**Remote-controlled slope lawn mower, 550 mm cut**

**Who needs it and why**
- Contractors, councils and fruit growers who mow banks, ditches and orchard rows where a person or ride-on can slip.
- Sold through specialist dealers, who demonstrate it, repair it and stock its wear parts.
- Works all day on sites without mains power.

**Volume and cost**
- 400 a year.
- Works cost at most €3,000, bought units included.

**Performance**
- Cutting width 550 mm.
- Cutting height set by radio while mowing, from 30 mm or less to 130 mm or more.
- Mows up, down and across 30° slopes.
- At least 4 km/h on the steepest climb.

**Size and mass**
- At most 1,000 mm wide, for garden gates.
- At most 1,300 mm long, for small trailers.
- At most 600 mm high at any cutting height, for low branches; the operator carries the transmitter.
- At most 125 kg ready to work.

**Safety**
- Blade tips no faster than 96.5 m/s.
- Cutter enclosed on all sides to at least 3 mm below its cutting edges.
- On a stop command or lost signal, power to cutter, travel and height adjustment shuts off unaided, and the machine stays where it is on the slope.

**Environment and service**
- Dust, wet clippings, showers, hidden stones and stumps.
- The cutter must survive a stone without wrecking what drives it.
- Any battery changed in the field with hand tools, without opening the electronics.
- Wear parts replaced by a dealer without special equipment.

# The design

**What thirty degrees asks for**

I start with the climb, at the full 125 kg. Gravity pulls back with 125 × 9.81 × sin 30° = 613 N. Rolling through grass takes perhaps a tenth of the force pressing on the ground, another 106 N. That makes 719 N, or 800 W at 4 km/h.

A battery machine is tempting, but two hours of cutting at 3 kW needs 6 kWh, which would eat most of the cost and much of the mass. A petrol engine suits a day without mains. Driving the wheels from it mechanically needs clutches and reversing gears on both sides, so the engine turns the cutter directly and a generator by belt, and the wheels run on 24 V. The generator gives 1,500 W. With about 65% from terminals to tyre, the climb takes 1.23 kW, and two 12 V, 12 Ah batteries cover the peaks.

Tracks would grip better, but they bring rollers, tensioners and side frames that €3,000 won't carry, and they scuff turf. Two driven wheels with castors are cheaper still, but castors run downhill on a traverse, and each driven wheel would need 61 N m. With four driven wheels of 340 mm, each needs 719 × 0.17 / 4 = 31 N m. A 350 W motor at 3,100 rpm gives 1.08 N m. Through 40:1 that is 43 N m before losses, and I rate it at 35, with 70 at peak. The wheel turns at 78 rpm, which is 5.0 km/h. The machine steers by running its two sides at different speeds.

The output shaft runs in a 6002 and a 6005 bearing, 28.5 mm apart. On a traverse a downhill wheel may carry 350 N down and 200 N sideways. A skid turn can reverse the sideways force, so I add the two moments: 200 × 170 + 350 × 30 = 45 N m. That puts 1.6 kN on the smaller bearing, against a static rating of 2.85 kN.

**A deck that is also the chassis**

A separate frame with a hung deck means two structures and more height. I fold one 4 mm S235 plate instead, 580 wide, and hang the wheels from it. The skirts leave 11 mm beside the 550 blade circle. They end 6 mm below the cutting edges, as do the rubber front curtain and a welded 2 mm baffle behind the cutter.

Motors outside the wheels would make the machine about 1,070 wide, so they reach inward. The front ones stand above their axles, over the deck. At the highest cut they sink level with the plate, so each has a notch there, with about 7 mm to spare fore and aft. A welded wall shuts the notch off from the cutter and leaves it open below, so dirt falls out. The rear motors lie behind the deck.

**One actuator for four wheels**

Four actuators would have to be kept in step and paid for four times. I use one. Each gear motor is screwed to an 8 mm S355 arm, 114 mm from pivot to axle. The arms sit on square ends of two cross shafts, and a rod on each side ties front to rear, so the deck stays level. The actuator pushes an 80 mm crank on the rear shaft. A stroke of 99 mm moves the cut from 20 to 150 mm, in about 20 s at 5 mm/s.

On the level, 67 kg hang on the arms: 657 N × 0.114 m = 75 N m, or about 1 kN at the actuator, which pushes 4 kN. Lifting nose-down on 30° I estimate at 2.7 kN, still to be tested.

The worst holding load comes at the highest cut, in reverse, with the lugs slipping. Some 1,000 N of grip acts 200 mm below the pivots, and the weight adds its share, about 275 N m in all. The crank's lever is then 64 mm, so I design for 4.4 kN. The self-locking screw holds 8 kN.

Half of that torque, 140 N m, passes the right rear square. On 15.95 mm across flats, with an M8 thread down its middle, that is about 175 MPa, so the shafts are 42CrMo4. The rods are 25 × 10 flat bar, 723 between eyes, and buckle at π² × 210,000 × 2,083 / 723² = 8.3 kN. They see about 1.8 kN if they share evenly; I allow 2.5 kN. Bronze sleeves and bushes take the wear. Pressed bushes would need a puller at the dealer's, so these slide into their bosses, greased and with 0.04 mm of play. The arm hubs shut them in, and a 2 mm pin in a notch of each flange keeps them from turning.

**Blades that give way**

At a radius of 275 mm, 96.5 m/s means 3,350 rpm. I govern the engine to 3,200, which gives 92 m/s. At 14 N m it delivers 4.7 kW. The generator at full output takes about 1.9 of that, leaving 2.8 kW for grass on the steepest climb.

A rigid bar blade is simpler, but a stump would stop it and the crankshaft together. Two blades therefore swing on a carrier. Each weighs about 0.186 kg, and with its centre of mass at 0.209 m radius it pulls with 4.4 kN. A hardened sleeve with a spigot seated in the carrier takes that pull off the bolt. The bolt's head is sunk in the sleeve's flange, 5 mm above the cut.

On slopes oil can reach the crankcase breather, so its hose leads to a mesh separator that opens with two levers.

**Made 400 at a time**

No press tool pays at this volume. Plates and covers are laser-cut and folded, mostly with an inside radius equal to their thickness, and relieved where bends meet. Hubs, bosses and pins are turned; where a hub or boss is welded to a plate, its bore is finished afterwards. The separator's round pots are spun, which suits their plain stepped walls. Curtains come off a steel-rule die. Engine, gear motors, wheels, actuator, generator and radio equipment are bought, so dealers can replace them as units.

**Leads, stops and the order of work**

Each side's two motors share one driver channel: 2 × 36 A at peak against 80 A. Front motor leads run in clipped conduits and hang in a loop inside the well, which straightens as the motor rises. The control box has filtered fan openings and sealed corners.

A stop or lost signal earths the ignition, drops the contactor and stops the lift. A relay then shorts the wheel motors. Spring-applied brakes on four motors would hold the machine still, but I left them out for cost, which was wrong.

The deck is welded and coated first. Shafts and bushes follow, then each side's arms with their rod, the actuator, generator, engine, belt and cutter. Wheels, box and separator come next, and the outer leads and curtains last. The batteries slide out through a rear hatch that carries their hold-down, under the electronics shelf.

**Against the brief**

- Cut 550 mm: met. Height 20 to 150 mm by radio: met.
- 30° slopes: wheel torque is enough. The machine's top, at 535 mm, is below the 672 mm at which a centre of gravity would tip it sideways over a 776 track. Grip, fore-and-aft balance and engine lubrication are to be tested.
- Speed: 5.0 km/h at the rated 35 N m, against 4 km/h and the climb's 31 N m; met by calculation.
- Width: 874 mm over the axle ends, 902 over a new tyre's moulding whiskers; met.
- Length: about 1,130 mm at the lowest cut, of 1,300 allowed; met. Height: 535 mm at the highest, of 600; met.
- Mass: 102 kg is my design figure and the pieces add up to about 109. Both meet 125, with at least 16 kg left for fuel, oil and the missing brakes and guards; to be weighed.
- Tip speed: 92 m/s at the governed 3,200 rpm, but not yet shown without load, when the engine runs faster. That speed must stay below 3,350 rpm and is to be measured; if it doesn't, the governor must be set lower. Enclosure 6 mm below the edges, where 3 is asked: met.
- Shut-off: provided, to be tested. Staying put: missed. With its motors shorted the machine creeps, by my estimate at 0.1 m/s on 30°. It must be parked on the level or chocked. Before release each motor needs a spring-applied brake that any stop or lost signal sets. It adds cost and mass, and room for it in the front wells and beside the deck's tail has to be worked out.
- All-day work: met by refuelling, since the generator's 1.5 kW covers even the climb's 1.23. Battery change: through the hatch, behind four screws; met. Wear parts: bolted, clipped, pinned or, like the pivot bushes, a sliding fit; met. Rod sleeves alone would need a press, so the rods are sold with their sleeves in.
- Showers, dust, wet clippings, and strikes on stones and stumps: to be tested.
- Works cost: not costed, so €3,000 isn't shown. Bought units, material and hours must be priced before release, brakes included. Wheels instead of tracks, one actuator and lead-acid batteries serve it; brakes will add to it.

Other weak spots remain. The cutter has no brake, so its run-down time must be measured before sale. Before release the engine needs a flywheel brake that any stop or lost signal sets. Its spring, what holds it off while the machine works, and room for both on the engine have to be worked out. The model still lacks this brake and those on the wheel motors. The tyres' outer sides run 160 mm outside the cut. At the highest cut the rear gear motors clear the ground by only about 72 mm, so a stone or stump that passes under the blades can strike them. Each needs a steel guard, which isn't in the model yet.

design.py (build123d, millimetres) builds the pieces and their assembly, and ends with product, the parts list, where each made piece names the folder of its shop programs. Its other words: bodies: what moves as one, the first standing still; joins: how the copies of a body hold; joints: a tree, each at 0 in the pose drawn; loops: pins that close a linkage; couples: gears, screws, belts and cables; rolls: how it runs on the floor; cables: drawn only; order: each copy with the way it comes from, and how far; show: about six seconds of the product at work; along: threaded on before the wire is fixed; yearly: how many are made in a year; spec: the ratings, loads, sizes and flows of such a product; drives: what moves each axis. Part 1 of 4:

FILE: design.py
"""Radio-controlled four-wheel slope mower, 550 mm cut. The front is toward -y, the crankshaft on the z axis."""
import functools
import math
from typing import NamedTuple

from build123d import *


UP = (Align.CENTER, Align.CENTER, Align.MIN)
DOWN = (Align.CENTER, Align.CENTER, Align.MAX)


def polar(radius, angle, about=(0, 0)):
    return about[0] + radius * math.cos(math.radians(angle)), about[1] + radius * math.sin(math.radians(angle))


# ---------------------------------------------------------------- sizes

# Stance
TYRE_D, TYRE_W, RIM_D, RIM_W, RIM_FLANGE_D, RIM_DISC = 340, 94, 178, 64, 196, 4
LUGS, LUG_HEIGHT, WHISKER, RIB_W, RIB_HEIGHT, SIDE_RING_R = 12, 10, 16, 20, 2, 128
TRACK, WHEELBASE = 776, 723
AXLE_Z = TYRE_D / 2
DECK_Z = 168
CUT_D, CUT_Z, CUT_LOW, CUT_HIGH = 550, 80, 20, 150

# Deck
DECK_T, DECK_BEND_R, DECK_W, DECK_FRONT, DECK_REAR = 4, 4, 580, -426, 412
SKIRT, SKIRT_END, EDGE_DEPTH, PIVOT_LOBE_R = 94, 255, 38, 27
TAIL_W, TAIL_Y, TAIL_DEPTH = 400, 534, 42  # carries the box and the rear curtain
NOTCH_X, NOTCH_FRONT, NOTCH_REAR, NOTCH_SLANT = 213, -320, -199, 17  # the front motors and their leads sink into it at the highest cut
NOTCH_R, NOTCH_KNEE = 10, polar(64, NOTCH_SLANT, (NOTCH_X, NOTCH_REAR))  # from the knee on, the notch crosses the bend squarely
SCALLOP_Y, SCALLOP_W, SCALLOP_DEPTH = -260, 116, 56  # where a motor's flange passes the skirt
WALL_T, WELL_LAND = 2, 2  # a welded wall shuts each notch off from the cutter; dirt falls out below
BAFFLE_Y, BAFFLE_W, BAFFLE_SWEEP = 302, 160, 30  # closes the cutter's chamber behind, from skirt to skirt
UNDER_DECK, INSIDE_SKIRT, WALL_H = DECK_Z - DECK_T, DECK_W / 2 - DECK_T, SKIRT - DECK_T
BAR_T, BAR_H, BAR_TOP = 6, 40, 184
CURTAIN_T, CURTAIN_W, CURTAIN_H, CURTAIN_ABOVE = 5, 582, 107, 22  # as low as the skirts; the side rods swing past its ends
STRIP_T, STRIP_H, STRIP_END = 2, 26, 24
CURTAIN_SCREWS, CURTAIN_PITCH, CURTAIN_SCREW_Z = 11, 52, 159
REAR_SCREWS, REAR_SCREW_Z, REAR_CURTAIN_H = 7, 140, 88
CLIPS = [(-260, 290), (250, 150), (-250, -130), (250, -130)]
CONDUIT_D, CLIP_REACH, LEAD_D = 12, 16, 8  # rubber-lined clips grip the conduits; the motor leads run inside them
EARTH_AT = (-156, 198)
CLINCH = {4: (5.4, 7.9, 2), 5: (6.4, 8.7, 2), 6: (8.7, 11, 4)}  # self-clinching nuts: hole, body and height

# Lift: four trailing arms on two cross shafts, tied by side rods
PIVOT_Y, PIVOT_Z, ARM, ARM_T, ARM_X, LEVER_T = -405, 130, 114, 8, 313, 6
PIVOTS = (PIVOT_Y, PIVOT_Y + WHEELBASE)
BOSS_D, BOSS_BORE, BOSS_L, BOSS_X = 34, 24, 28, 267
JOURNAL_D, RUNNING_PLAY, BUSH_FLANGE_D, BUSH_FLANGE_T = 20, 0.04, 32, 2
BUSH_PRESS, BUSH_BORE = 0.06, 20.04  # only the rod sleeves are pressed, and their bores close by about the interference; the pivot bushes slide in
BUSH_PIN, BUSH_PIN_R, BUSH_PIN_OUT = (2, 8), 14.5, 1.5  # pressed into the boss, it keeps the bush from turning
SHAFT_D, END_PLAY, ARM_HUB_D, ARM_HUB_L, SQUARE_L, END_THREAD = 22, 0.5, 34, 26, 21.5, 22
ARM_HUB_X = BOSS_X + BOSS_L + BUSH_FLANGE_T + END_PLAY
SHAFT_END, SHAFT_SHOULDER = ARM_HUB_X + SQUARE_L, BOSS_X - 2  # the end screws, drawn to 20 N m, clamp the hubs against the steps behind the squares
SQUARE, SQUARE_PLAY, SQUARE_PILOT, SQUARE_R = 16, 0.05, 16.5, 2
END_WASHER_D, END_WASHER_T = 30, 6
ROD_CRANK, ROD_CRANK_ANGLE, ROD_T, ROD_H, ROD_END, ROD_EYE = 50, -92.5, 10, 25, 14, 16
ROD_PIN_D, SLEEVE_BORE, ROD_PLAY, COLLAR_D, COLLAR_T, SPIGOT_D, SPIGOT_L = 12, 12.1, 0.3, 22, 7.2, 16, 11  # a pin is welded into each arm
ROD_X, ROD_GROOVE_Z = ARM_X - COLLAR_T - ROD_PLAY - ROD_T, COLLAR_T + ROD_T + 2 * ROD_PLAY
ROD_PIN_L = ROD_GROOVE_Z + 3
E_CLIPS, PIN_CLIP, ROD_CLIP, GROOVE_PLAY = {7: (14, 0.9), 9: (18.5, 1.1)}, 7, 9, 0.1  # DIN 6799, by its groove: outside and thickness
LIFT_X, LIFT_CRANK, LIFT_CRANK_ANGLE, CRANK_HUB_D, CRANK_HUB_L, SET_SCREW_OFF = 215, 80, 87.5, 40, 56, 16
CRANK_HUB_BORE, CRANK_SLOT = SHAFT_D + 0.1, (12, 112)
LIFT_KEY, LIFT_KEY_L, LIFT_KEY_SEAT, LIFT_KEY_TOP, KEY_SLIDE = 6, 50, 7.5, 13.8, 56  # DIN 6885 key for a 22 shaft: laid in beside the hub and slid under it
KEYSEAT = (LIFT_X - LIFT_KEY_L / 2 - KEY_SLIDE, LIFT_X + LIFT_KEY_L / 2)
EYE, EYE_R, PIN_D, CLEVIS_W = (33, 202), 14, 10, 26  # the actuator's fixed eye
PIN_SHANK, PIN_L, PIN_HEAD_D, PIN_HEAD_T = PIN_D - 2 * RUNNING_PLAY, CLEVIS_W + 4, 15, 3
CLIP_GROOVE_Z = CLEVIS_W + 0.3
ACTUATOR_MOTOR = 45, 156  # its motor's axis above the tube's, and its end behind the eye
LUG_FOOT, LUG_TAB = (-90, 26), 30
WELD_PLAY = 0.2


def arm_angle(cut):
    """The arms' slope above level at a cutting height."""
    return math.degrees(math.asin((AXLE_Z - PIVOT_Z + CUT_Z - cut) / ARM))


def crank_pin(cut):
    return polar(LIFT_CRANK, LIFT_CRANK_ANGLE + arm_angle(cut) - arm_angle(CUT_Z), (PIVOTS[1], PIVOT_Z))


AXLE_ON_ARM, ROD_ON_ARM = polar(ARM, arm_angle(CUT_Z)), polar(ROD_CRANK, ROD_CRANK_ANGLE)
AXLES = [y + AXLE_ON_ARM[0] for y in PIVOTS]
ACTUATOR_L = math.dist(EYE, crank_pin(CUT_Z))
ACTUATOR_SLOPE = math.degrees(math.asin((crank_pin(CUT_Z)[1] - EYE[1]) / ACTUATOR_L))
STROKE = [round(math.dist(EYE, crank_pin(cut)) - ACTUATOR_L, 1) for cut in (CUT_LOW, CUT_HIGH)]

# Gear motors: z runs outward from the face that bears on the arm, the motor lies toward +x
CASE_X = ARM_X + ARM_T
MOTOR_OFFSET, CAN_D, CAP_D = 78, 101, 105
MOTOR_ANGLES = (98, 10)  # the rear motors lie behind the deck, 84 clear of the ground at the highest cut
FLANGE_Z, CAN_Z, CAP_Z, CAP_END = -20, -32, -85, -98
LEAD_X, LEAD_R, LEAD_ANGLES, SOCKET_L, PLUG_OUT = CASE_X + (CAP_Z + CAP_END) / 2, 60, (-90, 90), 24, 12  # a keyed socket on each brush cap
CASE_R, CASE_LOBE_R, CASE_SPLIT, CASE_STEP, CASE_DEPTH, CASE_WALL = 66, 39, 15, 19, 34, 3  # beyond the step the cover stays inside the rim
TIE_SCREWS = 45, 4, 45  # through the can, from cap to flange: radius, count and first angle
MOUNT_R, MOUNT_ANGLES, MOUNT_THREAD = 50, (72, 180, 288), 13
FIRST_STAGE, SECOND_STAGE = (10, 64), (18, 112.5)  # pitch diameters: modules 1 and 1.5, 40:1 in all
AXLE_D, AXLE_JOURNAL_D, AXLE_SHOULDER, AXLE_THREAD_L = 20, 25, 52, 23
AXLE_KEY, AXLE_KEY_L, AXLE_KEY_FROM, AXLE_KEY_SEAT, AXLE_KEY_TOP = 6, 36, 2, 6.5, 12.8  # DIN 6885 key for a 20 shaft
AXLE_WASHER = 35, 13, 5  # DIN 6340 for M12; its nut is drawn to 60 N m
LAY_TO_MOTOR, LAY_TO_AXLE = sum(FIRST_STAGE) / 2, sum(SECOND_STAGE) / 2
LAYSHAFT = polar(LAY_TO_AXLE, math.degrees(math.acos((LAY_TO_AXLE**2 + MOTOR_OFFSET**2 - LAY_TO_MOTOR**2) / (2 * LAY_TO_AXLE * MOTOR_OFFSET))))

# Wheel hubs
HUB_D, HUB_PILOT_D, HUB_L, HUB_FLANGE_D, HUB_FLANGE_T, WHEEL_BOLT_R, WHEEL_BOLTS = 42, 36, 41, 128, 6, 50, 4
HUB_X = CASE_X + AXLE_SHOULDER
HUB_STEP = TRACK / 2 - RIM_DISC / 2 - HUB_FLANGE_T - HUB_X
WHEEL_TURNS = (26, 26, 9, 0)

# Engine, belt drive and cutter
ENGINE_BOLTS = [polar(203 / 2, angle) for angle in (30, 150, 270)]  # the usual mower flange: three bolts on 203
CRANK_D, CRANK_SHOULDER_Z, CRANK_END_Z, CRANK_HOLE = 25, 156, 108, 70
CRANK_KEY, CRANK_KEY_L, CRANK_KEY_SEAT, CRANK_KEY_TOP = 6.35, 42, 9, 15.6  # 1/4 inch square key
CENTRE_BOLT_D, CENTRE_BOLT_PITCH, CENTRE_BOLT_L = 9.525, 1.058, 38  # 3/8-24 UNF
GENERATOR_Y, GENERATOR_FOOT, GENERATOR_BOLTS = 250, (156, 108, 10), [(x, y) for x in (-68, 68) for y in (-30, 30)]  # bolted from above
BELT_SLACKEN, BELT_TAKE_UP = 12, 15  # how far the generator slides each way on its slots
GENERATOR_SHAFT_D, GENERATOR_KEY, GENERATOR_KEY_L, GENERATOR_KEY_SEAT, GENERATOR_KEY_TOP = 17, 5, 14, 5.5, 10.8  # DIN 6885 key for a 17 shaft
REGULATOR_AT, REGULATOR, REGULATOR_PITCH = (138, 255), (100, 102, 55), 116  # in the open air beside the generator
ENGINE_PULLEY_D, GENERATOR_PULLEY_D, PULLEY_W = 100, 63, 20  # datum diameters
GROOVE_W, GROOVE_ABOVE, GROOVE_BELOW, BELT_H = 8.5, 2, 9, 8  # ISO 4183 groove for an SPZ belt
BELT_Z = CRANK_SHOULDER_Z - PULLEY_W / 2
GUARD_T, GUARD_W, GUARD_DEPTH, GUARD_NOSE, GUARD_FLANGE, GUARD_FLANGE_END, GUARD_HOLE = 1.5, 124, 38, -66, 26, 190, 50
GUARD_SCREWS = [(x, y) for x in (-74, 74) for y in (-30, 172)]
BLADE_BOSS_D, BLADE_BOSS_L, BOSS_FLANGE_D, BOSS_FLANGE_T, DOWEL_R, DOWEL_D, PRESS_HOLE = 44, 32, 80, 8, 30, 8, 7.98
CARRIER_T, CARRIER_R, CARRIER_END_R, CARRIER_PIN_HOLE, BLADE_PIVOT_R = 8, 44, 25, 8.2, 165
CARRIER_Z = CRANK_SHOULDER_Z - PULLEY_W - BLADE_BOSS_L - CARRIER_T
BLADE_WASHER_D, BLADE_WASHER_T, PILOT_PLAY, PILOT_L = 60, 6, 0.1, 11  # its pilot centres the carrier in the boss
BLADE_WASHER = CRANK_D - PILOT_PLAY, BLADE_WASHER_T + PILOT_L, BLADE_WASHER_D, BLADE_WASHER_T, 10
BLADE_T, BLADE_W, BLADE_BEND_X, BLADE_BEND, BLADE_BEND_R, BLADE_PLAY = 4, 50, 30, 25, 10, 0.5
BEVEL_FROM, BEVEL_ANGLE, BEVEL_LAND = 58, 25, 0.5
BLADE_L = math.sqrt((CUT_D / 2) ** 2 - (BLADE_W / 2) ** 2) - BLADE_PIVOT_R
BLADE_Z = CARRIER_Z - BLADE_PLAY - BLADE_T
BLADE_DROP = BLADE_Z - CUT_Z
BLADE_SLEEVE_D, BLADE_SLEEVE_FLANGE_D, BLADE_SLEEVE_FLANGE_T, BLADE_BOLT_HOLE, BLADE_BOLT_HEAD = 22, 34, 6, 10.2, 22.4  # the bolt's head is sunk in the hardened flange
BLADE_SLEEVE_L = BLADE_SLEEVE_FLANGE_T + BLADE_T + 2 * BLADE_PLAY
SEAT_D, SEAT_MOUTH, SEAT_DEPTH = 16, 17, 3  # the sleeve's spigot sits in the carrier and takes the blade's pull off the bolt
BLADE_SPIGOT_D, BLADE_SPIGOT_L = SEAT_D - PILOT_PLAY, SEAT_DEPTH - 0.3

# Control box: sizes from the middle of its floor
BOX_AT, BOX_W, BOX_D, BOX_H = (33, 429), 236, 214, 206
HOOD_T, HOOD_FLANGE, HOOD_PLAY, TUB_T, SHELF_PLAY = 1.5, 28, 0.4, 2, 0.3
TUB_W, TUB_D, TUB_H = BOX_W - 2 * (HOOD_T + HOOD_PLAY), BOX_D - 2 * (HOOD_T + HOOD_PLAY), BOX_H - 4
TUB_LOW_H = 182  # the left and rear walls are low enough to pass under the brake's ram
SEAM = 0.2  # the flanges meet this closely at the corners, which are closed with seam sealant
HOOD_GAP = 1  # under the hood's front, and between its upright and its level flanges
HOOD_SCREWS = {-1: [(-93, 20), (-93, 156), (-93, 188), (0, 192), (93, 188)], 1: [(-93, 20), (-93, 168)]}
TUB_SCREWS = [(104, -70), (104, 70), (-92, -92), (-92, 70)]
BATTERY, BATTERY_MID, PAD_T, TRAY_H, TRAY_PLAY = (151, 98, 95), 12, 3, 22, 1  # 12 V 12 Ah traction block
TERMINALS, TERMINAL_D, TERMINAL_H, TERMINAL_THREAD = [(-60, y) for y in (-30, 30)], 12, 5, 10  # M5 terminals
BOOT_D, BOOT_H, BOOT_BORE = 18, 14, 11.5  # rubber, stretched over them
FUSE_BOX, FUSE_LUG_T = (62, 34, 15), 2
BATTERY_Z = TUB_T + HOOD_T + PAD_T
BATTERY_TOP = BATTERY_Z + BATTERY[2]
FOAM_T, FOAM_SQUEEZED = 6, 4
HOLD_DOWN_Z = BATTERY_TOP + FOAM_SQUEEZED
HOLD_DOWN_X, HOLD_DOWN_W, HOLD_DOWN_H, HOLD_DOWN_NOSE = 36, 30, 11, -104.5  # across both batteries, 60 from their terminals
TONGUE_W, TONGUE_H = 54, 124  # the tray's front wall rises to take the hold-down's nose
WINDOW_W, SILL_Z, LINTEL_Z, HATCH_LAP = 158, 14, 126, (16, 12)  # the batteries slide out at the back
HATCH_SCREWS = [(BATTERY_MID + s * (WINDOW_W + HATCH_LAP[0]) / 2, z) for s in (-1, 1) for z in (30, 110)]
SHELF_Z, SHELF_Y, SHELF_FLANGE, SHELF_SCREWS = 130, (-96, 74), 24, [(-60, 115), (60, 115)]
TRIM_L, TRIM_DEPTH, TRIM_T = 212, 4, 1.5  # covers the shelf's rear edge, where the leads pass
FAN, FAN_T, FAN_PITCH, FAN_HOLE = 80, 25, 71.5, 4.3  # standard 80 mm fan
VENT_Z, FILTER_W, FILTER_T = {-1: 107, 1: 60}, 86, 8  # the fan's inlet on the right and the outlet on the left, each behind a filter
CONTACTOR_AT, FOOT_PITCH = (-90, -44), 58
DRIVER_AT, DRIVER_HOLES = (-44, -38), [(x, y) for x in (-30, 30) for y in (-49, 49)]
BLOCK_AT, BLOCK_PITCH = (-38, 55), 80
BRAKE_AT, BRAKE_PITCH, BRAKE = (48, 55), 68, (52, 28, 28)
BOARD_AT, BOARD, BOARD_HOLES = (53, -25), (100, 130, 1.6), [(x, y) for x in (-44, 44) for y in (-59, 59)]
STANDOFF_D, STANDOFF_L = 4.2, 8  # self-clinching M3 standoff
BOARD_Z = SHELF_Z - TUB_T + STANDOFF_L
PANEL_Z, STOP_X, SWITCH_X, PANEL_GLANDS, METER_X = 160, 90, -80, (26, 57), -30
GLAND_Z, LARGE_GLANDS, SMALL_GLANDS = 162, [(1, -34), (1, -4), (1, -64)], [(1, 26), (1, 56), (-1, 0), (-1, 30), (-1, 60)]  # wall and y
BREAKER_AT, BREAKER_PITCH, BREAKER_FOOT = (-33, 39), 44, 6
BRACKET_T, BRACKET_W, BRACKET_FOOT, BRACKET_RISE, BRACKET_TOP = 2, 72, 38, 18, 38
TRANSMITTER_AT = (64, 390)

# Oil separator on the crankcase breather: heights from the deck
CANISTER_AT, CANISTER_D, CANISTER_T = (-196, 275), 142, 1.2
BOWL_Z, SEAM_Z, SHELL_Z, BOWL_R, SHELL_R, LIP_D = 62, 131, 224, 18, 12, 151
POT_STEP, POT_STEP_L, BOWL_STEP_Z, SHELL_STEP_Z = 1.2, 4, 117, 204  # each pot widens a little toward its mouth
STAND_D, STAND_H, STAND_SPIGOT, STAND_BORE, STAND_FLOOR, STAND_PORT_Z = 38, 32, 22, 22, 12, 22
PIPE_D, PIPE_WALL, PIPE_TOP = 34, 2, 180
PIPE_BORE, PIPE_L = PIPE_D - 2 * PIPE_WALL, PIPE_TOP - STAND_H
LEAD_IN_L, LEAD_IN_ANGLE, LEAD_IN_R = 2.5, 15, 2  # ISO 3601-2 lead-in for the O-ring, in the pipe's mouth
PIPE_MOUTH = PIPE_BORE + 2 * LEAD_IN_L * math.tan(math.radians(LEAD_IN_ANGLE))
RING_BORE, RING_CORD, RING_Z, RING_GROOVE_D, RING_GROOVE_W = 26, 2, 44, 26.6, 2.6  # O-ring 26 x 2
BARB_THREAD, BARB_PITCH, DRAIN_THREAD = 12, 1.5, 6
NECK_D, NECK_WALL, NECK_H, NECK_HOLE = 50, 2, 51, 44
WINDOW_D, WINDOW_Z = 14, 37  # four outlets in the neck, under the hat
HAT_D, HAT_TOP_D, HAT_Z, HAT_H, HAT_SKIRT = 92, 38, 282, 29, 7
PLUG_D, PLUG_T, PLUG_BOSS_D = NECK_D - 2 * NECK_WALL - 0.4, 4, 26  # welded into the neck, it carries the hat
PLUG_H = HAT_Z - CANISTER_T - SHELL_Z - NECK_H + PLUG_T
ELEMENT_TOP, TIE_ROD_L, TIE_ROD_BELOW = 20, 230, 17  # the rod ends at a wing nut on the element, so the levers alone free the shell
BREATHER = -30, 92, 62  # the end of the engine's spigot


# ---------------------------------------------------------------- sketches that several pieces share

def rounded(corners, radius):
    """A polygon with round corners: one radius, or one for each corner."""
    radii = radius if isinstance(radius, (list, tuple)) else [radius] * len(corners)
    if sum(a[0] * b[1] - a[1] * b[0] for a, b in zip(corners, corners[1:] + corners[:1])) < 0:
        corners, radii = corners[::-1], radii[::-1]
    with BuildSketch() as shape:
        Polygon(*corners, align=None)
        for corner, r in zip(corners, radii):
            if r:
                fillet(shape.vertices().sort_by_distance((*corner, 0))[0], r)
    return shape.sketch


def bent(line, thickness, radius):
    """The section of a sheet that follows a middle line, with that inside radius at each bend."""
    points = [Vector(*p) for p in line]
    ways = [(b - a).normalized() for a, b in zip(points, points[1:])]
    radii = radius if isinstance(radius, (list, tuple)) else [radius] * (len(line) - 2)
    left, right = [], []
    for point, before, after, r in zip(points, ways[:1] + ways, ways + ways[-1:], [0, *radii, 0]):
        across = Vector(-before.Y - after.Y, before.X + after.X) * (thickness / 2 / (1 + before.dot(after)))
        turns_left = before.cross(after).Z > 0
        left.append((point + across, r and r + thickness * (not turns_left)))
        right.append((point - across, r and r + thickness * turns_left))
    rim = right + left[::-1]
    return rounded([(p.X, p.Y) for p, _ in rim], [r for _, r in rim])


def hull(circles):
    """The outline stretched round circles (x, y, r), given anticlockwise."""
    pairs = list(zip(circles, circles[1:] + circles[:1]))
    normals = [math.degrees(math.atan2(b[1] - a[1], b[0] - a[0]) - math.acos((a[2] - b[2]) / math.dist(a[:2], b[:2]))) for a, b in pairs]
    with BuildSketch() as shape:
        with BuildLine():
            for (a, b), normal, following in zip(pairs, normals, normals[1:] + normals[:1]):
                Line(polar(a[2], normal, a), polar(b[2], normal, b))
                ThreePointArc(*[polar(b[2], normal + part * ((following - normal) % 360), b) for part in (0, 0.5, 1)])
        make_face()
    return shape.sketch


def mirrored(half):
    """A whole outline from its half at x > 0."""
    return half + [(-x, y) for x, y in half[::-1] if x]


def rims(builder, *places):
    """The round edges at these (diameter, z)."""
    return [edge for edge in builder.edges().filter_by(GeomType.CIRCLE) for d, z in places if abs(2 * edge.radius - d) < 0.001 and abs(edge.arc_center.Z - z) < 0.001]


def keyway(width, top):
    return rounded([(0, -width / 2), (top, -width / 2), (top, width / 2), (0, width / 2)], 0)


def side(x):
    """The plane at x, seen with y to the right and z up."""
    return Plane.YZ.offset(x)


def front(y):
    """The plane at y, seen with x to the right and z up; its normal points to the front."""
    return Plane.XZ.offset(-y)


def row(count, pitch):
    return [(k - (count - 1) / 2) * pitch for k in range(count)]


def in_box(points, about=(0, 0)):
    return [(BOX_AT[0] + about[0] + x, BOX_AT[1] + about[1] + y) for x, y in points]


FOOT_SCREWS = [(CONTACTOR_AT[0], CONTACTOR_AT[1] + y) for y in row(2, FOOT_PITCH)]
REGULATOR_SCREWS = [(REGULATOR_AT[0], REGULATOR_AT[1] + y) for y in row(2, REGULATOR_PITCH)]
GENERATOR_SCREWS = [(x, GENERATOR_Y + y) for x, y in GENERATOR_BOLTS]
FOOT_NUTS = in_box(FOOT_SCREWS) + REGULATOR_SCREWS
DECK_NUTS = CLIPS + in_box(TUB_SCREWS) + GENERATOR_SCREWS


# ---------------------------------------------------------------- deck

def make_deck():
    """The chassis: one folded plate. Origin on its top face, at the crankshaft."""
    half, mid, bend = (DECK_W - DECK_T) / 2, -DECK_T / 2, DECK_BEND_R + DECK_T
    notch = [(NOTCH_X, NOTCH_FRONT), (DECK_W, NOTCH_FRONT), (DECK_W, NOTCH_KNEE[1]), NOTCH_KNEE, (NOTCH_X, NOTCH_REAR)]
    with BuildPart() as deck:
        extrude(front(DECK_REAR) * bent([(-half, -SKIRT), (-half, mid), (half, mid), (half, -SKIRT)], DECK_T, DECK_BEND_R), DECK_REAR - DECK_FRONT)
        extrude(side(0) * bent([(DECK_REAR, mid), (TAIL_Y + mid, mid), (TAIL_Y + mid, -TAIL_DEPTH)], DECK_T, DECK_BEND_R), TAIL_W / 2, both=True)
        with Locations((-half, DECK_FRONT, -SKIRT), (half, DECK_FRONT, -SKIRT)):  # under the front bar the skirts reach the curtain
            Box(DECK_T, BAR_T - WELD_PLAY, BAR_TOP - BAR_H - DECK_Z + SKIRT - 1, align=(Align.CENTER, Align.MAX, Align.MIN))
        with BuildSketch(side(0)):  # behind the cutter the skirts shrink to an edge, with a lobe for the rear pivot
            add(rounded([(SKIRT_END, -SKIRT - 1), (DECK_REAR + 1, -SKIRT - 1), (DECK_REAR + 1, -EDGE_DEPTH), (SKIRT_END + 12, -EDGE_DEPTH)], [0, 0, 0, 8]))
            with Locations((PIVOTS[1], PIVOT_Z - DECK_Z)):
                Circle(PIVOT_LOBE_R, mode=Mode.SUBTRACT)
            with Locations(*[(y, PIVOT_Z - DECK_Z) for y in PIVOTS]):
                Circle((BOSS_D + WELD_PLAY) / 2)
            with Locations((SCALLOP_Y, 0)):
                add(rounded(mirrored([(SCALLOP_W / 2, -bend), (SCALLOP_W / 2, -SCALLOP_DEPTH)]), [0, 44, 44, 0]))
        extrude(amount=DECK_W, both=True, mode=Mode.SUBTRACT)
        with BuildSketch():
            for s in (-1, 1):
                add(rounded([(s * x, y) for x, y in notch], [NOTCH_R, 0, 0, NOTCH_R, NOTCH_R]))
            Circle(CRANK_HOLE / 2)
            with Locations(*ENGINE_BOLTS, CANISTER_AT, EARTH_AT):
                Circle(4.5)
            with Locations((0, GENERATOR_Y + (BELT_TAKE_UP - BELT_SLACKEN) / 2)):
                SlotCenterToCenter(BELT_TAKE_UP + BELT_SLACKEN, 36, rotation=90)
            with Locations((LIFT_X, PIVOTS[1])):
                RectangleRounded(*CRANK_SLOT, 3)
            with Locations((LIFT_X, EYE[0])):
                Rectangle(LEVER_T + WELD_PLAY, LUG_TAB + WELD_PLAY)
            with Locations(*FOOT_NUTS):
                Circle(CLINCH[5][0] / 2)
            with Locations(*GUARD_SCREWS, *DECK_NUTS):
                Circle(CLINCH[6][0] / 2)
        extrude(amount=-bend, mode=Mode.SUBTRACT)
        with BuildSketch(front(TAIL_Y)):
            with Locations(*[(x, REAR_SCREW_Z - DECK_Z) for x in row(REAR_SCREWS, CURTAIN_PITCH)]):
                Circle(CLINCH[6][0] / 2)
        extrude(amount=DECK_T, mode=Mode.SUBTRACT)
    return deck.part


def wall_under_deck(line, radius):
    """An upright wall along a middle line, as deep as the skirts. It lies on its back here; its ends are nicked for the deck's bend at both edges."""
    with BuildPart() as wall:
        extrude(front(0) * bent(line, WALL_T, radius), WALL_H / 2, both=True)
        for end, before in ((line[0], line[1]), (line[-1], line[-2])):
            across_sheet = Plane((end[0], 0, end[1]), (0, 1, 0), (end[1] - before[1], 0, before[0] - end[0]))
            with BuildSketch(across_sheet):
                with GridLocations(WALL_H, 0, 2, 1):
                    RegularPolygon(1.5 * DECK_BEND_R, 4)
            extrude(amount=WALL_T, both=True, mode=Mode.SUBTRACT)
    return wall.part


WELL_X = NOTCH_X - WELL_LAND - WALL_T


def make_motor_well():
    """Three walls round the notch, well outside the blades' circle. Origin on its back, level with the crankshaft; z runs toward the skirt."""
    mid, off, slant = WALL_T / 2, WELL_LAND + WALL_T / 2, math.radians(NOTCH_SLANT)
    reach, ahead = INSIDE_SKIRT - WELL_X - 0.4, NOTCH_FRONT - off
    behind = NOTCH_REAR + off / math.cos(slant) - off * math.tan(slant)
    return wall_under_deck([(ahead, reach), (ahead, mid), (behind, mid), (behind + (reach - mid) * math.tan(slant), reach)], 2 * WALL_T)


BAFFLE_REACH = INSIDE_SKIRT - 0.6
BAFFLE_LINE = mirrored([(BAFFLE_REACH, WALL_T / 2 + (BAFFLE_REACH - BAFFLE_W / 2) * math.tan(math.radians(BAFFLE_SWEEP))), (BAFFLE_W / 2, WALL_T / 2)])


def make_baffle():
    """Origin on its back, behind the generator's pulley; its wings sweep forward, along z, to the skirts. Its edge at -y is broken, and goes down."""
    return wall_under_deck(BAFFLE_LINE, 2 * WALL_T)


def make_front_bar():
    """Flat bar that stiffens the front edge and takes the curtain screws. Origin on its back, in the row of screws."""
    with BuildPart() as bar:
        with Locations((0, BAR_TOP - BAR_H / 2 - CURTAIN_SCREW_Z)):
            Box(DECK_W, BAR_H, BAR_T, align=UP)
        with GridLocations(CURTAIN_PITCH, 0, CURTAIN_SCREWS, 1):
            Hole(3)
    return bar.part


def curtain(width, height, screws):
    with BuildPart() as flap:
        with BuildSketch():
            with Locations((0, CURTAIN_ABOVE - height / 2)):
                RectangleRounded(width, height, 3)
            with GridLocations(CURTAIN_PITCH, 0, screws, 1):
                Circle(3.3, mode=Mode.SUBTRACT)
        extrude(amount=CURTAIN_T)
    return flap.part


def strip(screws):
    with BuildPart() as clamp:
        with BuildSketch():
            RectangleRounded((screws - 1) * CURTAIN_PITCH + 2 * STRIP_END, STRIP_H, 2)
            with GridLocations(CURTAIN_PITCH, 0, screws, 1):
                Circle(3.3, mode=Mode.SUBTRACT)
        extrude(amount=STRIP_T)
    return clamp.part


def make_front_curtain():
    return curtain(CURTAIN_W, CURTAIN_H, CURTAIN_SCREWS)


def make_rear_curtain():
    return curtain(TAIL_W, REAR_CURTAIN_H, REAR_SCREWS)


def make_front_strip():
    return strip(CURTAIN_SCREWS)


def make_rear_strip():
    return strip(REAR_SCREWS)


# ---------------------------------------------------------------- lift

def make_actuator_lug():
    """Stands with its tab in a slot of the deck. Origin at the eye."""
    foot = DECK_Z - EYE[1]
    with BuildPart() as lug:
        with BuildSketch():
            add(rounded([(LUG_FOOT[0], foot + 4), (LUG_FOOT[0], foot), (LUG_FOOT[1], foot), (EYE_R, EYE_R), (-EYE_R / 2, EYE_R)], [0, 0, 0, 10, 10]))
            with Locations((0, foot - DECK_T / 2)):
                Rectangle(LUG_TAB, DECK_T)
            Circle(PIN_D / 2, mode=Mode.SUBTRACT)
        extrude(amount=LEVER_T)
    return lug.part


def make_pivot_boss():
    with BuildPart() as boss:
        Cylinder(BOSS_D / 2, BOSS_L, align=UP)
        Hole(BOSS_BORE / 2)
        chamfer(boss.edges().filter_by(GeomType.CIRCLE), 0.5)
        with Locations((BUSH_PIN_R, 0, BOSS_L)):
            Cylinder(BUSH_PIN[0] / 2 - 0.01, BUSH_PIN[1] - 1, align=DOWN, mode=Mode.SUBTRACT)
    return boss.part


def make_pivot_bush():
    """Origin under its flange."""
    with BuildPart() as bush:
        Cylinder((BOSS_BORE - RUNNING_PLAY) / 2, BOSS_L, align=DOWN)
        Cylinder(BUSH_FLANGE_D / 2, BUSH_FLANGE_T, align=UP)
        Hole(BUSH_BORE / 2)
        chamfer(rims(bush, (BOSS_BORE - RUNNING_PLAY, -BOSS_L), (BUSH_BORE, -BOSS_L), (BUSH_BORE, BUSH_FLANGE_T)), 0.4)
        with BuildSketch():  # a notch for the pin, open at the flange's rim
            with Locations((BUSH_PIN_R + 2, 0)):
                SlotCenterToCenter(4, BUSH_PIN[0] + 0.4)
        extrude(amount=BUSH_FLANGE_T, mode=Mode.SUBTRACT)
    return bush.part


def make_cross_shaft():
    """Squared and tapped at both ends; the rear one takes the lift crank's key in its long seat."""
    journal = JOURNAL_D - RUNNING_PLAY
    with BuildPart() as shaft:
        Cylinder(SHAFT_D / 2, 2 * SHAFT_SHOULDER)
        Cylinder(journal / 2, 2 * SHAFT_END)
        chamfer(rims(shaft, (journal, SHAFT_END), (journal, -SHAFT_END)), 1)
        with BuildSketch(Plane.XY.offset(ARM_HUB_X), Plane.YX.offset(ARM_HUB_X)):
            Circle(SHAFT_D / 2)
            Rectangle(SQUARE - SQUARE_PLAY, SQUARE - SQUARE_PLAY, mode=Mode.SUBTRACT)
        extrude(amount=ARM_HUB_L, mode=Mode.SUBTRACT)
        with Locations(Plane.XY.offset(SHAFT_END), Plane.YX.offset(SHAFT_END)):
            Cylinder(4, END_THREAD, align=DOWN, mode=Mode.SUBTRACT)
        with BuildSketch(side(LIFT_KEY_SEAT)):
            with Locations((0, sum(KEYSEAT) / 2)):
                SlotCenterToCenter(KEYSEAT[1] - KEYSEAT[0], LIFT_KEY, rotation=90)
        extrude(amount=LIFT_KEY, mode=Mode.SUBTRACT)
    return shaft.part


def mount_holes(motor_angle):
    return [polar(MOUNT_R, motor_angle + angle, AXLE_ON_ARM) for angle in MOUNT_ANGLES]


def arm(outline, motor_angle):
    """A wheel arm: origin at the pivot, x to the rear, y up."""
    with BuildPart() as plate:
        with BuildSketch():
            add(hull(outline))
            with Locations(polar(MOTOR_OFFSET, motor_angle, AXLE_ON_ARM)):
                Circle(CAP_D / 2, mode=Mode.SUBTRACT)
            Circle((ARM_HUB_D + WELD_PLAY) / 2, mode=Mode.SUBTRACT)
            with Locations(ROD_ON_ARM):
                Circle((SPIGOT_D + WELD_PLAY) / 2, mode=Mode.SUBTRACT)
            with Locations(*mount_holes(motor_angle)):
                Circle(4.5, mode=Mode.SUBTRACT)
        extrude(amount=ARM_T)
    return plate.part


def make_front_arm():
    ahead, below, behind = mount_holes(MOTOR_ANGLES[0])
    return arm([(0, 0, 26), (*ROD_ON_ARM, 15), (*below, 16), (*behind, 16), (*ahead, 26)], MOTOR_ANGLES[0])


def make_rear_arm():
    above, ahead, below = mount_holes(MOTOR_ANGLES[1])
    return arm([(0, 0, 26), (*ROD_ON_ARM, 15), (*below, 15), (*above, 15)], MOTOR_ANGLES[1])


def make_arm_hub():
    with BuildPart() as hub:
        Cylinder(ARM_HUB_D / 2, ARM_HUB_L, align=UP)
        Hole(SQUARE_PILOT / 2)
        chamfer(hub.edges().filter_by(GeomType.CIRCLE), 0.5)
        with BuildSketch():
            RectangleRounded(SQUARE, SQUARE, SQUARE_R)
        extrude(amount=ARM_HUB_L, mode=Mode.SUBTRACT)
    return hub.part


def disc(outside, bore, thickness):
    with BuildPart() as ring:
        Cylinder(outside / 2, thickness, align=UP)
        Hole(bore / 2)
    return ring.part


def make_end_washer():
    return disc(END_WASHER_D, 9, END_WASHER_T)


def make_side_rod():
    with BuildPart() as rod:
        Box(WHEELBASE + 2 * ROD_END, ROD_H, ROD_T, align=UP)
        with GridLocations(WHEELBASE, 0, 2, 1):
            Hole(ROD_EYE / 2)
    return rod.part


def sleeve(d, length, flange_d, flange_t, bore):
    with BuildPart() as bush:
        Cylinder(flange_d / 2, flange_t, align=UP)
        Cylinder(d / 2, length, align=UP)
        Hole(bore / 2)
        chamfer(rims(bush, (d, length), (flange_d, 0)), 0.4)
    return bush.part


def make_rod_sleeve():
    """Pressed into the side rod's eye, so that the rod is loaded along its middle."""
    with BuildPart() as bush:
        Cylinder((ROD_EYE + BUSH_PRESS) / 2, ROD_T, align=UP)
        Hole(SLEEVE_BORE / 2)
        chamfer(bush.edges().filter_by(GeomType.CIRCLE), 0.4)
    return bush.part


def clip_groove(size, z):
    """What the groove for an E-clip takes out of a pin, from z upward."""
    return Pos(0, 0, z) * disc(2 * size, size, E_CLIPS[size][1] + GROOVE_PLAY)


def make_rod_pin():
    """Origin on the arm's inner face; its spigot is welded on the outer one."""
    journal = ROD_PIN_D - RUNNING_PLAY
    with BuildPart() as pin:
        Cylinder(SPIGOT_D / 2, SPIGOT_L, align=DOWN)
        Cylinder(COLLAR_D / 2, COLLAR_T, align=UP)
        Cylinder(journal / 2, ROD_PIN_L, align=UP)
        chamfer(rims(pin, (journal, ROD_PIN_L), (SPIGOT_D, -SPIGOT_L)), 0.5)
        add(clip_groove(ROD_CLIP, ROD_GROOVE_Z), mode=Mode.SUBTRACT)
    return pin.part


def make_lift_crank():
    with BuildPart() as crank:
        with BuildSketch():
            add(hull([(0, 0, 28), (LIFT_CRANK, 0, EYE_R - 1)]))
            Circle((CRANK_HUB_D + WELD_PLAY) / 2, mode=Mode.SUBTRACT)
            with Locations((LIFT_CRANK, 0)):
                Circle(PIN_D / 2, mode=Mode.SUBTRACT)
        extrude(amount=LEVER_T)
    return crank.part


def make_crank_hub():
    with BuildPart() as hub:
        Cylinder(CRANK_HUB_D / 2, CRANK_HUB_L)
        Hole(CRANK_HUB_BORE / 2)
        chamfer(hub.edges().filter_by(GeomType.CIRCLE), 0.5)
        extrude(keyway(LIFT_KEY, LIFT_KEY_TOP), CRANK_HUB_L, both=True, mode=Mode.SUBTRACT)
        with Locations(side(0)):
            with Locations((0, -SET_SCREW_OFF)):
                Cylinder(3, CRANK_HUB_D, align=UP, mode=Mode.SUBTRACT)
    return hub.part


def make_clevis_pin():
    """Origin under its head."""
    with BuildPart() as pin:
        Cylinder(PIN_HEAD_D / 2, PIN_HEAD_T, align=DOWN)
        Cylinder(PIN_SHANK / 2, PIN_L, align=UP)
        chamfer(rims(pin, (PIN_SHANK, PIN_L)), 0.6)
        add(clip_groove(PIN_CLIP, CLIP_GROOVE_Z), mode=Mode.SUBTRACT)
    return pin.part


def make_actuator_case():
    """Gear housing, motor and tube of the bought actuator: origin at its fixed eye, x along the stroke, z along the pin."""
    with BuildPart() as case:
        with BuildSketch():
            add(hull([(0, 0, 13), (26, 0, 13)]))
            Circle(PIN_D / 2, mode=Mode.SUBTRACT)
        extrude(amount=CLEVIS_W / 2, both=True)
        Box(48, 40, LEVER_T + 0.6, mode=Mode.SUBTRACT)
        extrude(side(26) * hull([(0, 0, 22), (ACTUATOR_MOTOR[0], 0, 26)]), 32)
        with BuildSketch(side(58)):
            RectangleRounded(36, 36, 10)
            Circle(11.05, mode=Mode.SUBTRACT)
        extrude(amount=136)
        with Locations(side(58)):
            with Locations((ACTUATOR_MOTOR[0], 0)):
                Cylinder(24, ACTUATOR_MOTOR[1] - 66, align=UP)
                Box(12, 16, ACTUATOR_MOTOR[1] - 58, align=UP)  # the socket of its lead
    return case.part


def make_actuator_rod():
    """Origin at its eye."""
    with BuildPart() as rod:
        with Locations(side(-36)):
            Cylinder(11, 138, align=DOWN)
        with BuildSketch():
            add(rounded([(-40, -12), (13, -12), (13, 12), (-40, 12)], [0, 11, 11, 0]))
            Circle(PIN_D / 2, mode=Mode.SUBTRACT)
        extrude(amount=CLEVIS_W / 2, both=True)
        Box(70, 40, LEVER_T + 0.6, mode=Mode.SUBTRACT)
    return rod.part


# ---------------------------------------------------------------- gear motors (bought)

def case_outline(inset=0):
    x, y = LAYSHAFT
    return hull([(0, 0, CASE_R - inset), (x, -y, CASE_LOBE_R - inset), (x, y, CASE_LOBE_R - inset)])


CASE_SCREWS = [polar(CASE_R + 1, angle) for angle in (95, 150, 210, 265)] + [polar(CASE_LOBE_R + 1, s * 55, (LAYSHAFT[0], s * LAYSHAFT[1])) for s in (-1, 1)]


def make_gear_case():
    with BuildPart() as case:
        extrude(case_outline(), CASE_SPLIT)
        fillet(case.edges().group_by(Axis.Z)[0], 3)
        with Locations(*[(x, y, CASE_SPLIT) for x, y in CASE_SCREWS]):
            Cylinder(6, 11, align=DOWN)
        with Locations((MOTOR_OFFSET, 0, CAN_Z)):
            Cylinder(CAP_D / 2, FLANGE_Z - CAN_Z, align=UP)
            Cylinder(21, 2 - CAN_Z, align=UP)
        chamfer(rims(case, (CAP_D, FLANGE_Z)), 2)
        with Locations((MOTOR_OFFSET, 0, FLANGE_Z)):
            with PolarLocations(*TIE_SCREWS):
                Cylinder(2.5, 4, align=DOWN, mode=Mode.SUBTRACT)
        extrude(Plane.XY.offset(CASE_WALL) * case_outline(5), CASE_SPLIT, mode=Mode.SUBTRACT)
        Cylinder(20, 13, align=UP)
        with Locations((0, 0, 4)):
            Cylinder(16, 9, align=UP, mode=Mode.SUBTRACT)
        with Locations(*[polar(MOUNT_R, angle) for angle in MOUNT_ANGLES]):
            Cylinder(8, CASE_SPLIT, align=UP)
            Cylinder(4, MOUNT_THREAD, align=UP, mode=Mode.SUBTRACT)
        with Locations((*LAYSHAFT, 1)):
            Cylinder(4.02, CASE_WALL, align=UP, mode=Mode.SUBTRACT)
        with Locations((MOTOR_OFFSET, 0, CAN_Z)):
            Cylinder(6, 8 - CAN_Z, align=UP, mode=Mode.SUBTRACT)
            Cylinder(13, 8, align=UP, mode=Mode.SUBTRACT)
    return case.part


def make_gear_cover():
    """Flat where it faces the tyre, and raised only over the second stage."""
    def second_stage(wall):
        return hull([(0, 0, SECOND_STAGE[1] / 2 + 2 + wall), (*LAYSHAFT, SECOND_STAGE[0] / 2 + 2 + wall)])

    with BuildPart() as cover:
        extrude(Plane.XY.offset(CASE_SPLIT) * case_outline(), CASE_STEP - CASE_SPLIT)
        extrude(Plane.XY.offset(CASE_STEP) * second_stage(CASE_WALL), CASE_DEPTH - CASE_STEP)
        fillet(cover.edges().group_by(Axis.Z)[-1], 4)
        with Locations(*[(x, y, CASE_SPLIT) for x, y in CASE_SCREWS]):
            Cylinder(6, 3, align=UP)
            Cylinder(4, 5, align=UP)
        with Locations((0, 0, CASE_SPLIT)):
            Cylinder(28, AXLE_SHOULDER - 2 - CASE_SPLIT, align=UP)
        extrude(second_stage(0), CASE_DEPTH - CASE_WALL, mode=Mode.SUBTRACT)
        Cylinder(23.5, 43, align=UP, mode=Mode.SUBTRACT)
        Hole(20, AXLE_SHOULDER)
        with Locations(LAYSHAFT):
            Cylinder(4.02, CASE_DEPTH - 1, align=UP, mode=Mode.SUBTRACT)
    return cover.part


def make_motor_can():
    """Steel can with its four magnets. Origin on the motor's axis."""
    with BuildPart() as can:
        with BuildSketch(Plane.XY.offset(CAP_Z)):
            Circle(CAN_D / 2)
            Circle(39, mode=Mode.SUBTRACT)
            with PolarLocations(41, 4):
                Rectangle(12, 10, mode=Mode.SUBTRACT)
        extrude(amount=CAN_Z - CAP_Z)
    return can.part


def make_motor_cap():
    """Brush end: a ribbed die casting. Origin on the motor's axis."""
    with BuildPart() as cap:
        with Locations((0, 0, CAP_END)):
            Cylinder(CAP_D / 2, CAP_Z - CAP_END, align=UP)
        chamfer(rims(cap, (CAP_D, CAP_END)), 3)
        with BuildSketch(Plane.XY.offset(CAP_END)):
            Circle(36)
            Circle(34, mode=Mode.SUBTRACT)
            with PolarLocations(28, 10):
                Rectangle(26, 2)
            with PolarLocations(*TIE_SCREWS):
                Circle(3.5)
        extrude(amount=-2.5)
        with Locations((0, 0, CAP_END)):
            Cylinder(16, 5, align=DOWN)
            with PolarLocations(43, 2, 160, 80):  # covers of the brush terminals
                Box(9, 15, 4, align=DOWN)
        with Locations((0, 0, CAP_END - 2.5)):
            with PolarLocations(*TIE_SCREWS):
                Box(4, 1, 2, mode=Mode.SUBTRACT)
                Box(1, 4, 2, mode=Mode.SUBTRACT)
        with BuildSketch(Plane.XY.offset(CAP_Z)):  # the step next to the can
            Circle(CAP_D / 2)
            Circle(CAP_D / 2 - 1, mode=Mode.SUBTRACT)
        extrude(amount=-3, mode=Mode.SUBTRACT)
        with Locations((0, 0, CAP_Z)):
            Cylinder(44, 4, align=DOWN, mode=Mode.SUBTRACT)
            Cylinder(13, 12, align=DOWN, mode=Mode.SUBTRACT)
    return cap.part


def plug_nose():
    """The keyed section of a two-pole plug."""
    return front(-2) * Pos(LEAD_R, 0) * rounded([(-4, -5), (4, -5), (4, 2), (1, 5), (-4, 5)], 1)


def make_lead_socket():
    """Lies on the cap's rim at +x, and opens toward +y. Origin on the motor's axis."""
    with BuildPart() as socket:
        with Locations((LEAD_R - 1, 0)):
            Box(18, SOCKET_L, 16)
        fillet(socket.edges().filter_by(Axis.Y).group_by(Axis.X)[-1], 3)
        Hole(CAP_D / 2)
        extrude(plug_nose(), -SOCKET_L, mode=Mode.SUBTRACT)
    return socket.part


def make_lead_plug():
    with BuildPart() as body:
        extrude(plug_nose(), -SOCKET_L / 2 - 2)
        with BuildSketch(front(SOCKET_L / 2)):
            with Locations((LEAD_R, 0)):
                RectangleRounded(14, 14, 3)
        extrude(amount=-PLUG_OUT)
    return body.part


def make_armature():
    """Shaft, pinion, slotted stack and commutator. Origin on the motor's axis."""
    with BuildPart() as armature:
        with Locations((0, 0, CAP_Z - 11.5)):
            Cylinder(FIRST_STAGE[0] / 2 - 0.02, 24 - CAP_Z, align=UP)
        with BuildSketch(Plane.XY.offset(CAN_Z - 4)):
            Circle(38)
            with PolarLocations(33, 12):
                Rectangle(12, 3, mode=Mode.SUBTRACT)
        extrude(amount=-36)
        with Locations((0, 0, CAP_Z - 3.7)):
            Cylinder(14, 17, align=UP)
    return armature.part

def make_axle_seal():
    """Radial shaft seal 25 x 40 x 7, with its lip as it is moulded."""
    with BuildPart() as seal:
        revolve(Plane.XZ * rounded([(20.1, 0), (20.1, 7), (12.9, 7), (11.7, 2.2), (13.1, 1), (14.5, 1), (14.5, 5.4), (18.3, 5.4), (18.3, 0)], 0), Axis.Z)
    return seal.part


def make_layshaft():
    """First wheel and second pinion, drawn at their pitch circles."""
    with BuildPart() as layshaft:
        with Locations((0, 0, 1.2)):
            Cylinder(3.98, CASE_DEPTH - 2.4, align=UP)
        with Locations((0, 0, 4.5)):
            Cylinder(FIRST_STAGE[1] / 2 - 0.2, 8, align=UP)
            Cylinder(SECOND_STAGE[0] / 2 - 0.2, 25.5, align=UP)
    return layshaft.part


def make_wheel_axle():
    """The reducer's output shaft with its wheel, keyed and threaded for the hub."""
    with BuildPart() as axle:
        with Locations((0, 0, 4.3)):
            Cylinder(7.48, 9, align=UP)
        with Locations((0, 0, 13.2)):
            Cylinder((AXLE_JOURNAL_D - RUNNING_PLAY) / 2, AXLE_SHOULDER - 13.2, align=UP)
            Cylinder(15, 17.6, align=UP)
        with Locations((0, 0, 16.5)):
            Cylinder(SECOND_STAGE[1] / 2 - 0.2, 13, align=UP)
        with Locations((0, 0, AXLE_SHOULDER)):
            Cylinder((AXLE_D - RUNNING_PLAY) / 2, HUB_L - 1, align=UP)
            Cylinder(6, HUB_L + AXLE_THREAD_L, align=UP)
        with Locations((AXLE_KEY_SEAT, 0, AXLE_SHOULDER + AXLE_KEY_FROM)):
            Box(AXLE_KEY, AXLE_KEY, AXLE_KEY_L, align=(Align.MIN, Align.CENTER, Align.MIN), mode=Mode.SUBTRACT)
    return axle.part


# ---------------------------------------------------------------- wheels

def make_wheel_hub():
    with BuildPart() as hub:
        Cylinder(HUB_D / 2, HUB_STEP, align=UP)
        Cylinder(HUB_PILOT_D / 2, HUB_L, align=UP)
        Hole(AXLE_D / 2)
        chamfer(rims(hub, (HUB_D, 0), (HUB_PILOT_D, HUB_L), (AXLE_D, 0), (AXLE_D, HUB_L)), 0.5)
        extrude(keyway(AXLE_KEY, AXLE_KEY_TOP), HUB_L, mode=Mode.SUBTRACT)
    return hub.part


def make_hub_flange():
    with BuildPart() as flange:
        Cylinder(HUB_FLANGE_D / 2, HUB_FLANGE_T, align=UP)
        Hole((HUB_PILOT_D + WELD_PLAY) / 2)
        with PolarLocations(WHEEL_BOLT_R, WHEEL_BOLTS):
            Hole(4.5)
    return flange.part


def make_rim():
    """Two pressed dishes back to back, with the valve on the outer side."""
    seat, edge, web, lip = RIM_D / 2, RIM_W / 2, RIM_DISC / 2, RIM_FLANGE_D / 2
    half = [(HUB_PILOT_D / 2 + 0.15, web), (68, web), (seat - 2, 17), (seat - 2, edge + 2), (lip, edge + 5), (lip, edge + 3), (seat, edge), (seat, 15), (70, 0)]
    with BuildPart() as rim:
        revolve(Plane.XZ * rounded(half + [(r, -z) for r, z in half[-2::-1]], 0), Axis.Z)
        with PolarLocations(WHEEL_BOLT_R, WHEEL_BOLTS):
            Hole(4.5)
        with Locations((*polar(76, 45), 6)):
            Cylinder(3.5, 26, align=UP)
    return rim.part


def tyre_section(half):
    """A section through a tyre, from its half at z > 0: (radius, z, corner radius)."""
    whole = half + [(r, -z, corner) for r, z, corner in half[::-1]]
    return Plane.XZ * rounded([(r, z) for r, z, _ in whole], [corner for *_, corner in whole])


TYRE_INSIDE = [(RIM_D / 2, 24, 0), (114, 38, 0), (132, 38, 0), (148, 30, 0), (155, 10, 0)]


def tyre_lug():
    """One lug of the chevron: its tip crosses the middle, and it runs back over the shoulder."""
    crown, edge = TYRE_D / 2, TYRE_W / 2
    outline = [(11, -12), (-10, -12), (-14, 8), (-24, 21), (-41, edge), (-19, edge), (-6, 28), (-1, 17), (11, 6)]
    with BuildPart() as lug:
        extrude(side(crown - 38) * rounded(outline, [9, 9, 12, 12, 0, 0, 12, 8, 12]), 42)
        Sphere(crown, rotation=(0, 0, 180), mode=Mode.INTERSECT)
        with BuildSketch(Plane.XY.offset(edge - 7)):  # the whiskers that the mould's vents leave
            with Locations((143, -30), polar(133, -1), polar(133, -23)):
                RegularPolygon(1.1, 4)
        extrude(amount=WHISKER + 7)
        with BuildSketch(Plane((152, -30, edge - 4), z_dir=(1, 0, 2))):
            with Locations((0, -5), (0, 5)):
                RegularPolygon(1.1, 4)
        extrude(amount=WHISKER + 5)
    return lug.part


def make_tyre():
    """3.50-7 tiller tyre, with a rib along its crown and a ring on each sidewall."""
    carcass, lug = TYRE_D / 2 - LUG_HEIGHT, tyre_lug()
    wall = [(RIM_D / 2, RIM_W / 2, 0), (RIM_FLANGE_D / 2 + 1, RIM_W / 2 + 3, 0), (122, TYRE_W / 2, 40), (carcass - 5, 40, 16)]
    with BuildPart() as tyre:
        revolve(tyre_section([*wall, (carcass, RIB_W / 2 + 1, 0), (carcass + RIB_HEIGHT, RIB_W / 2, 0)]), Axis.Z)
        revolve(tyre_section([(SIDE_RING_R - 1, TYRE_W / 2 - 1, 0), (SIDE_RING_R + 1, TYRE_W / 2 - 1, 0)]), Axis.Z)
        for k in range(LUGS):  # each lug's twin on the other side follows half a pitch later
            add([lug.rotate(Axis.Z, (k + 0.7) * 360 / LUGS, transform=True), lug.rotate(Axis.Z, (k + 1.2) * 360 / LUGS).mirror(Plane.XY)])
        revolve(tyre_section(TYRE_INSIDE), Axis.Z, mode=Mode.SUBTRACT)
    return tyre.part


def make_inner_tube():
    with BuildPart() as tube:
        revolve(tyre_section([(RIM_D / 2, 20, 0), *TYRE_INSIDE[1:]]), Axis.Z)
        revolve(tyre_section([(RIM_D / 2 + 1.5, 19, 0), (114.5, 36.5, 0), (131.5, 36.5, 0), (147, 29, 0), (153.5, 10, 0)]), Axis.Z, mode=Mode.SUBTRACT)
    return tube.part


# ---------------------------------------------------------------- belt drive and cutter

def groove_half_width(datum_d, above_datum):
    """Pulleys up to 80 have flanks at 34 degrees, larger ones at 38."""
    return GROOVE_W / 2 + above_datum * math.tan(math.radians(17 if datum_d <= 80 else 19))


def vee(datum_d):
    """The section of a pulley's groove."""
    corners = [(datum_d / 2 + rise, s * groove_half_width(datum_d, rise)) for rise, s in ((GROOVE_ABOVE, 1), (-GROOVE_BELOW, 1), (-GROOVE_BELOW, -1), (GROOVE_ABOVE, -1))]
    return Plane.XZ * rounded(corners, 0)


def pulley(datum_d, bore, key, key_top):
    with BuildPart() as wheel:
        Cylinder(datum_d / 2 + GROOVE_ABOVE, PULLEY_W)
        Hole(bore / 2)
        chamfer(wheel.edges().filter_by(GeomType.CIRCLE), 0.5)
        revolve(vee(datum_d), Axis.Z, mode=Mode.SUBTRACT)
        extrude(keyway(key, key_top), PULLEY_W, both=True, mode=Mode.SUBTRACT)
    return wheel.part


def make_engine_pulley():
    return pulley(ENGINE_PULLEY_D, CRANK_D, CRANK_KEY, CRANK_KEY_TOP)


def make_generator_pulley():
    return pulley(GENERATOR_PULLEY_D, GENERATOR_SHAFT_D, GENERATOR_KEY, GENERATOR_KEY_TOP)


def make_belt():
    def loop(rise, z):
        return Plane.XY.offset(z) * hull([(0, 0, ENGINE_PULLEY_D / 2 + rise), (0, GENERATOR_Y, GENERATOR_PULLEY_D / 2 + rise)])

    top, bottom = GROOVE_ABOVE, GROOVE_ABOVE - BELT_H
    wide, narrow, beyond = [groove_half_width(ENGINE_PULLEY_D, rise) for rise in (top, bottom, top + 1)]
    with BuildPart() as belt:
        extrude(loop(top, 0), wide, both=True)
        extrude(loop(bottom, 0), narrow, both=True, mode=Mode.SUBTRACT)
        for s in (-1, 1):
            loft([loop(bottom, s * narrow), loop(top + 1, s * beyond)], ruled=True, mode=Mode.SUBTRACT)
    return belt.part


def make_belt_guard():
    """A tray under the belt; the baffle closes its rear end. Origin on the deck's underside."""
    t, tail = GUARD_T, BAFFLE_Y - 0.5
    wall, floor = (GUARD_W - t) / 2, t / 2 - GUARD_DEPTH
    with BuildPart() as guard:
        hat = mirrored([(wall + GUARD_FLANGE, -t / 2), (wall, -t / 2), (wall, floor)])
        extrude(front(tail) * bent(hat, t, t), tail - GUARD_NOSE - 2 * t - 1)
        extrude(side(0) * bent([(GUARD_NOSE + t / 2, -1), (GUARD_NOSE + t / 2, floor), (0, floor)], t, t), GUARD_W / 2 - 2 * t - 1, both=True)
        with Locations((0, GUARD_FLANGE_END, 0)):  # the flanges stop short of the generator's nuts
            Box(2 * GUARD_W, tail, 2 * t + 2, align=(Align.CENTER, Align.MIN, Align.MAX), mode=Mode.SUBTRACT)
        Hole(GUARD_HOLE / 2)
        with Locations(*GUARD_SCREWS):
            Hole(3.3)
        with Locations(*ENGINE_BOLTS[:2]):
            Hole(12)
    return guard.part


def make_blade_boss():
    """Origin on the face that the carrier bears on."""
    with BuildPart() as boss:
        Cylinder(BLADE_BOSS_D / 2, BLADE_BOSS_L, align=UP)
        Cylinder(BOSS_FLANGE_D / 2, BOSS_FLANGE_T, align=UP)
        Hole(CRANK_D / 2)
        chamfer(rims(boss, (BLADE_BOSS_D, BLADE_BOSS_L), (CRANK_D, BLADE_BOSS_L), (CRANK_D, 0), (BOSS_FLANGE_D, 0), (BOSS_FLANGE_D, BOSS_FLANGE_T)), 0.5)
        extrude(keyway(CRANK_KEY, CRANK_KEY_TOP), BLADE_BOSS_L, mode=Mode.SUBTRACT)
        with PolarLocations(DOWEL_R, 2):
            Hole(PRESS_HOLE / 2)
    return boss.part


def make_blade_carrier():
    with BuildPart() as carrier:
        with BuildSketch():
            add(hull([(-BLADE_PIVOT_R, 0, CARRIER_END_R), (0, 0, CARRIER_R), (BLADE_PIVOT_R, 0, CARRIER_END_R), (0, 0, CARRIER_R)]))
        extrude(amount=CARRIER_T)
        Hole((CRANK_D + PILOT_PLAY) / 2)
        with PolarLocations(DOWEL_R, 2):
            Hole(CARRIER_PIN_HOLE / 2)
        with PolarLocations(BLADE_PIVOT_R, 2):
            Hole(BLADE_BOLT_HOLE / 2)
            with Locations(Plane.YX):
                CounterSinkHole(SEAT_D / 2, SEAT_MOUTH / 2, SEAT_DEPTH, 90)
            with Locations((0, 0, SEAT_DEPTH)):  # the drill's point
                Cone(SEAT_D / 2, 0, SEAT_D / 2 / math.tan(math.radians(59)), align=UP, mode=Mode.SUBTRACT)
    return carrier.part


def make_blade_washer():
    """Clamps the carrier and half covers the drive pins."""
    return sleeve(*BLADE_WASHER)


def make_blade(bevelled=True):
    """Cranked so that its edges run lowest; both are ground, so it can change places. Origin under the pivot."""
    mid, run = BLADE_T / 2, BLADE_DROP / math.tan(math.radians(BLADE_BEND))
    line = [(-BLADE_W / 2, mid), (BLADE_BEND_X, mid), (BLADE_BEND_X + run, mid - BLADE_DROP), (BLADE_L, mid - BLADE_DROP)]
    with BuildPart() as blade:
        extrude(front(0) * bent(line, BLADE_T, BLADE_BEND_R), BLADE_W / 2, both=True)
        fillet(blade.edges().filter_by(Axis.Z).group_by(Axis.X)[0], 20)
        Hole((BLADE_SLEEVE_D + 0.4) / 2)
        if bevelled:
            land, width = BEVEL_LAND - BLADE_DROP, BLADE_T / math.tan(math.radians(BEVEL_ANGLE))
            for s in (-1, 1):
                wedge = [(s * BLADE_W / 2, land), (s * BLADE_W / 2, land + BLADE_T), (s * (BLADE_W / 2 - width), land + BLADE_T)]
                extrude(side(BEVEL_FROM) * rounded(wedge, 0), BLADE_L, mode=Mode.SUBTRACT)
    return blade.part


def make_blade_sleeve():
    """The blade swings on it and lies on its flange. Origin under the flange."""
    top = BLADE_SLEEVE_L + BLADE_SPIGOT_L
    with BuildPart() as bush:
        Cylinder(BLADE_SLEEVE_FLANGE_D / 2, BLADE_SLEEVE_FLANGE_T, align=UP)
        Cylinder(BLADE_SLEEVE_D / 2, BLADE_SLEEVE_L, align=UP)
        Cylinder(BLADE_SPIGOT_D / 2, top, align=UP)
        chamfer(rims(bush, (BLADE_SPIGOT_D, top), (BLADE_SLEEVE_FLANGE_D, 0)), 0.4)
        fillet(rims(bush, (BLADE_SLEEVE_D, BLADE_SLEEVE_FLANGE_T), (BLADE_SPIGOT_D, BLADE_SLEEVE_L)), BLADE_PLAY)
        with Locations(Plane.YX):
            CounterSinkHole(BLADE_BOLT_HOLE / 2, BLADE_BOLT_HEAD / 2, counter_sink_angle=90)
    return bush.part
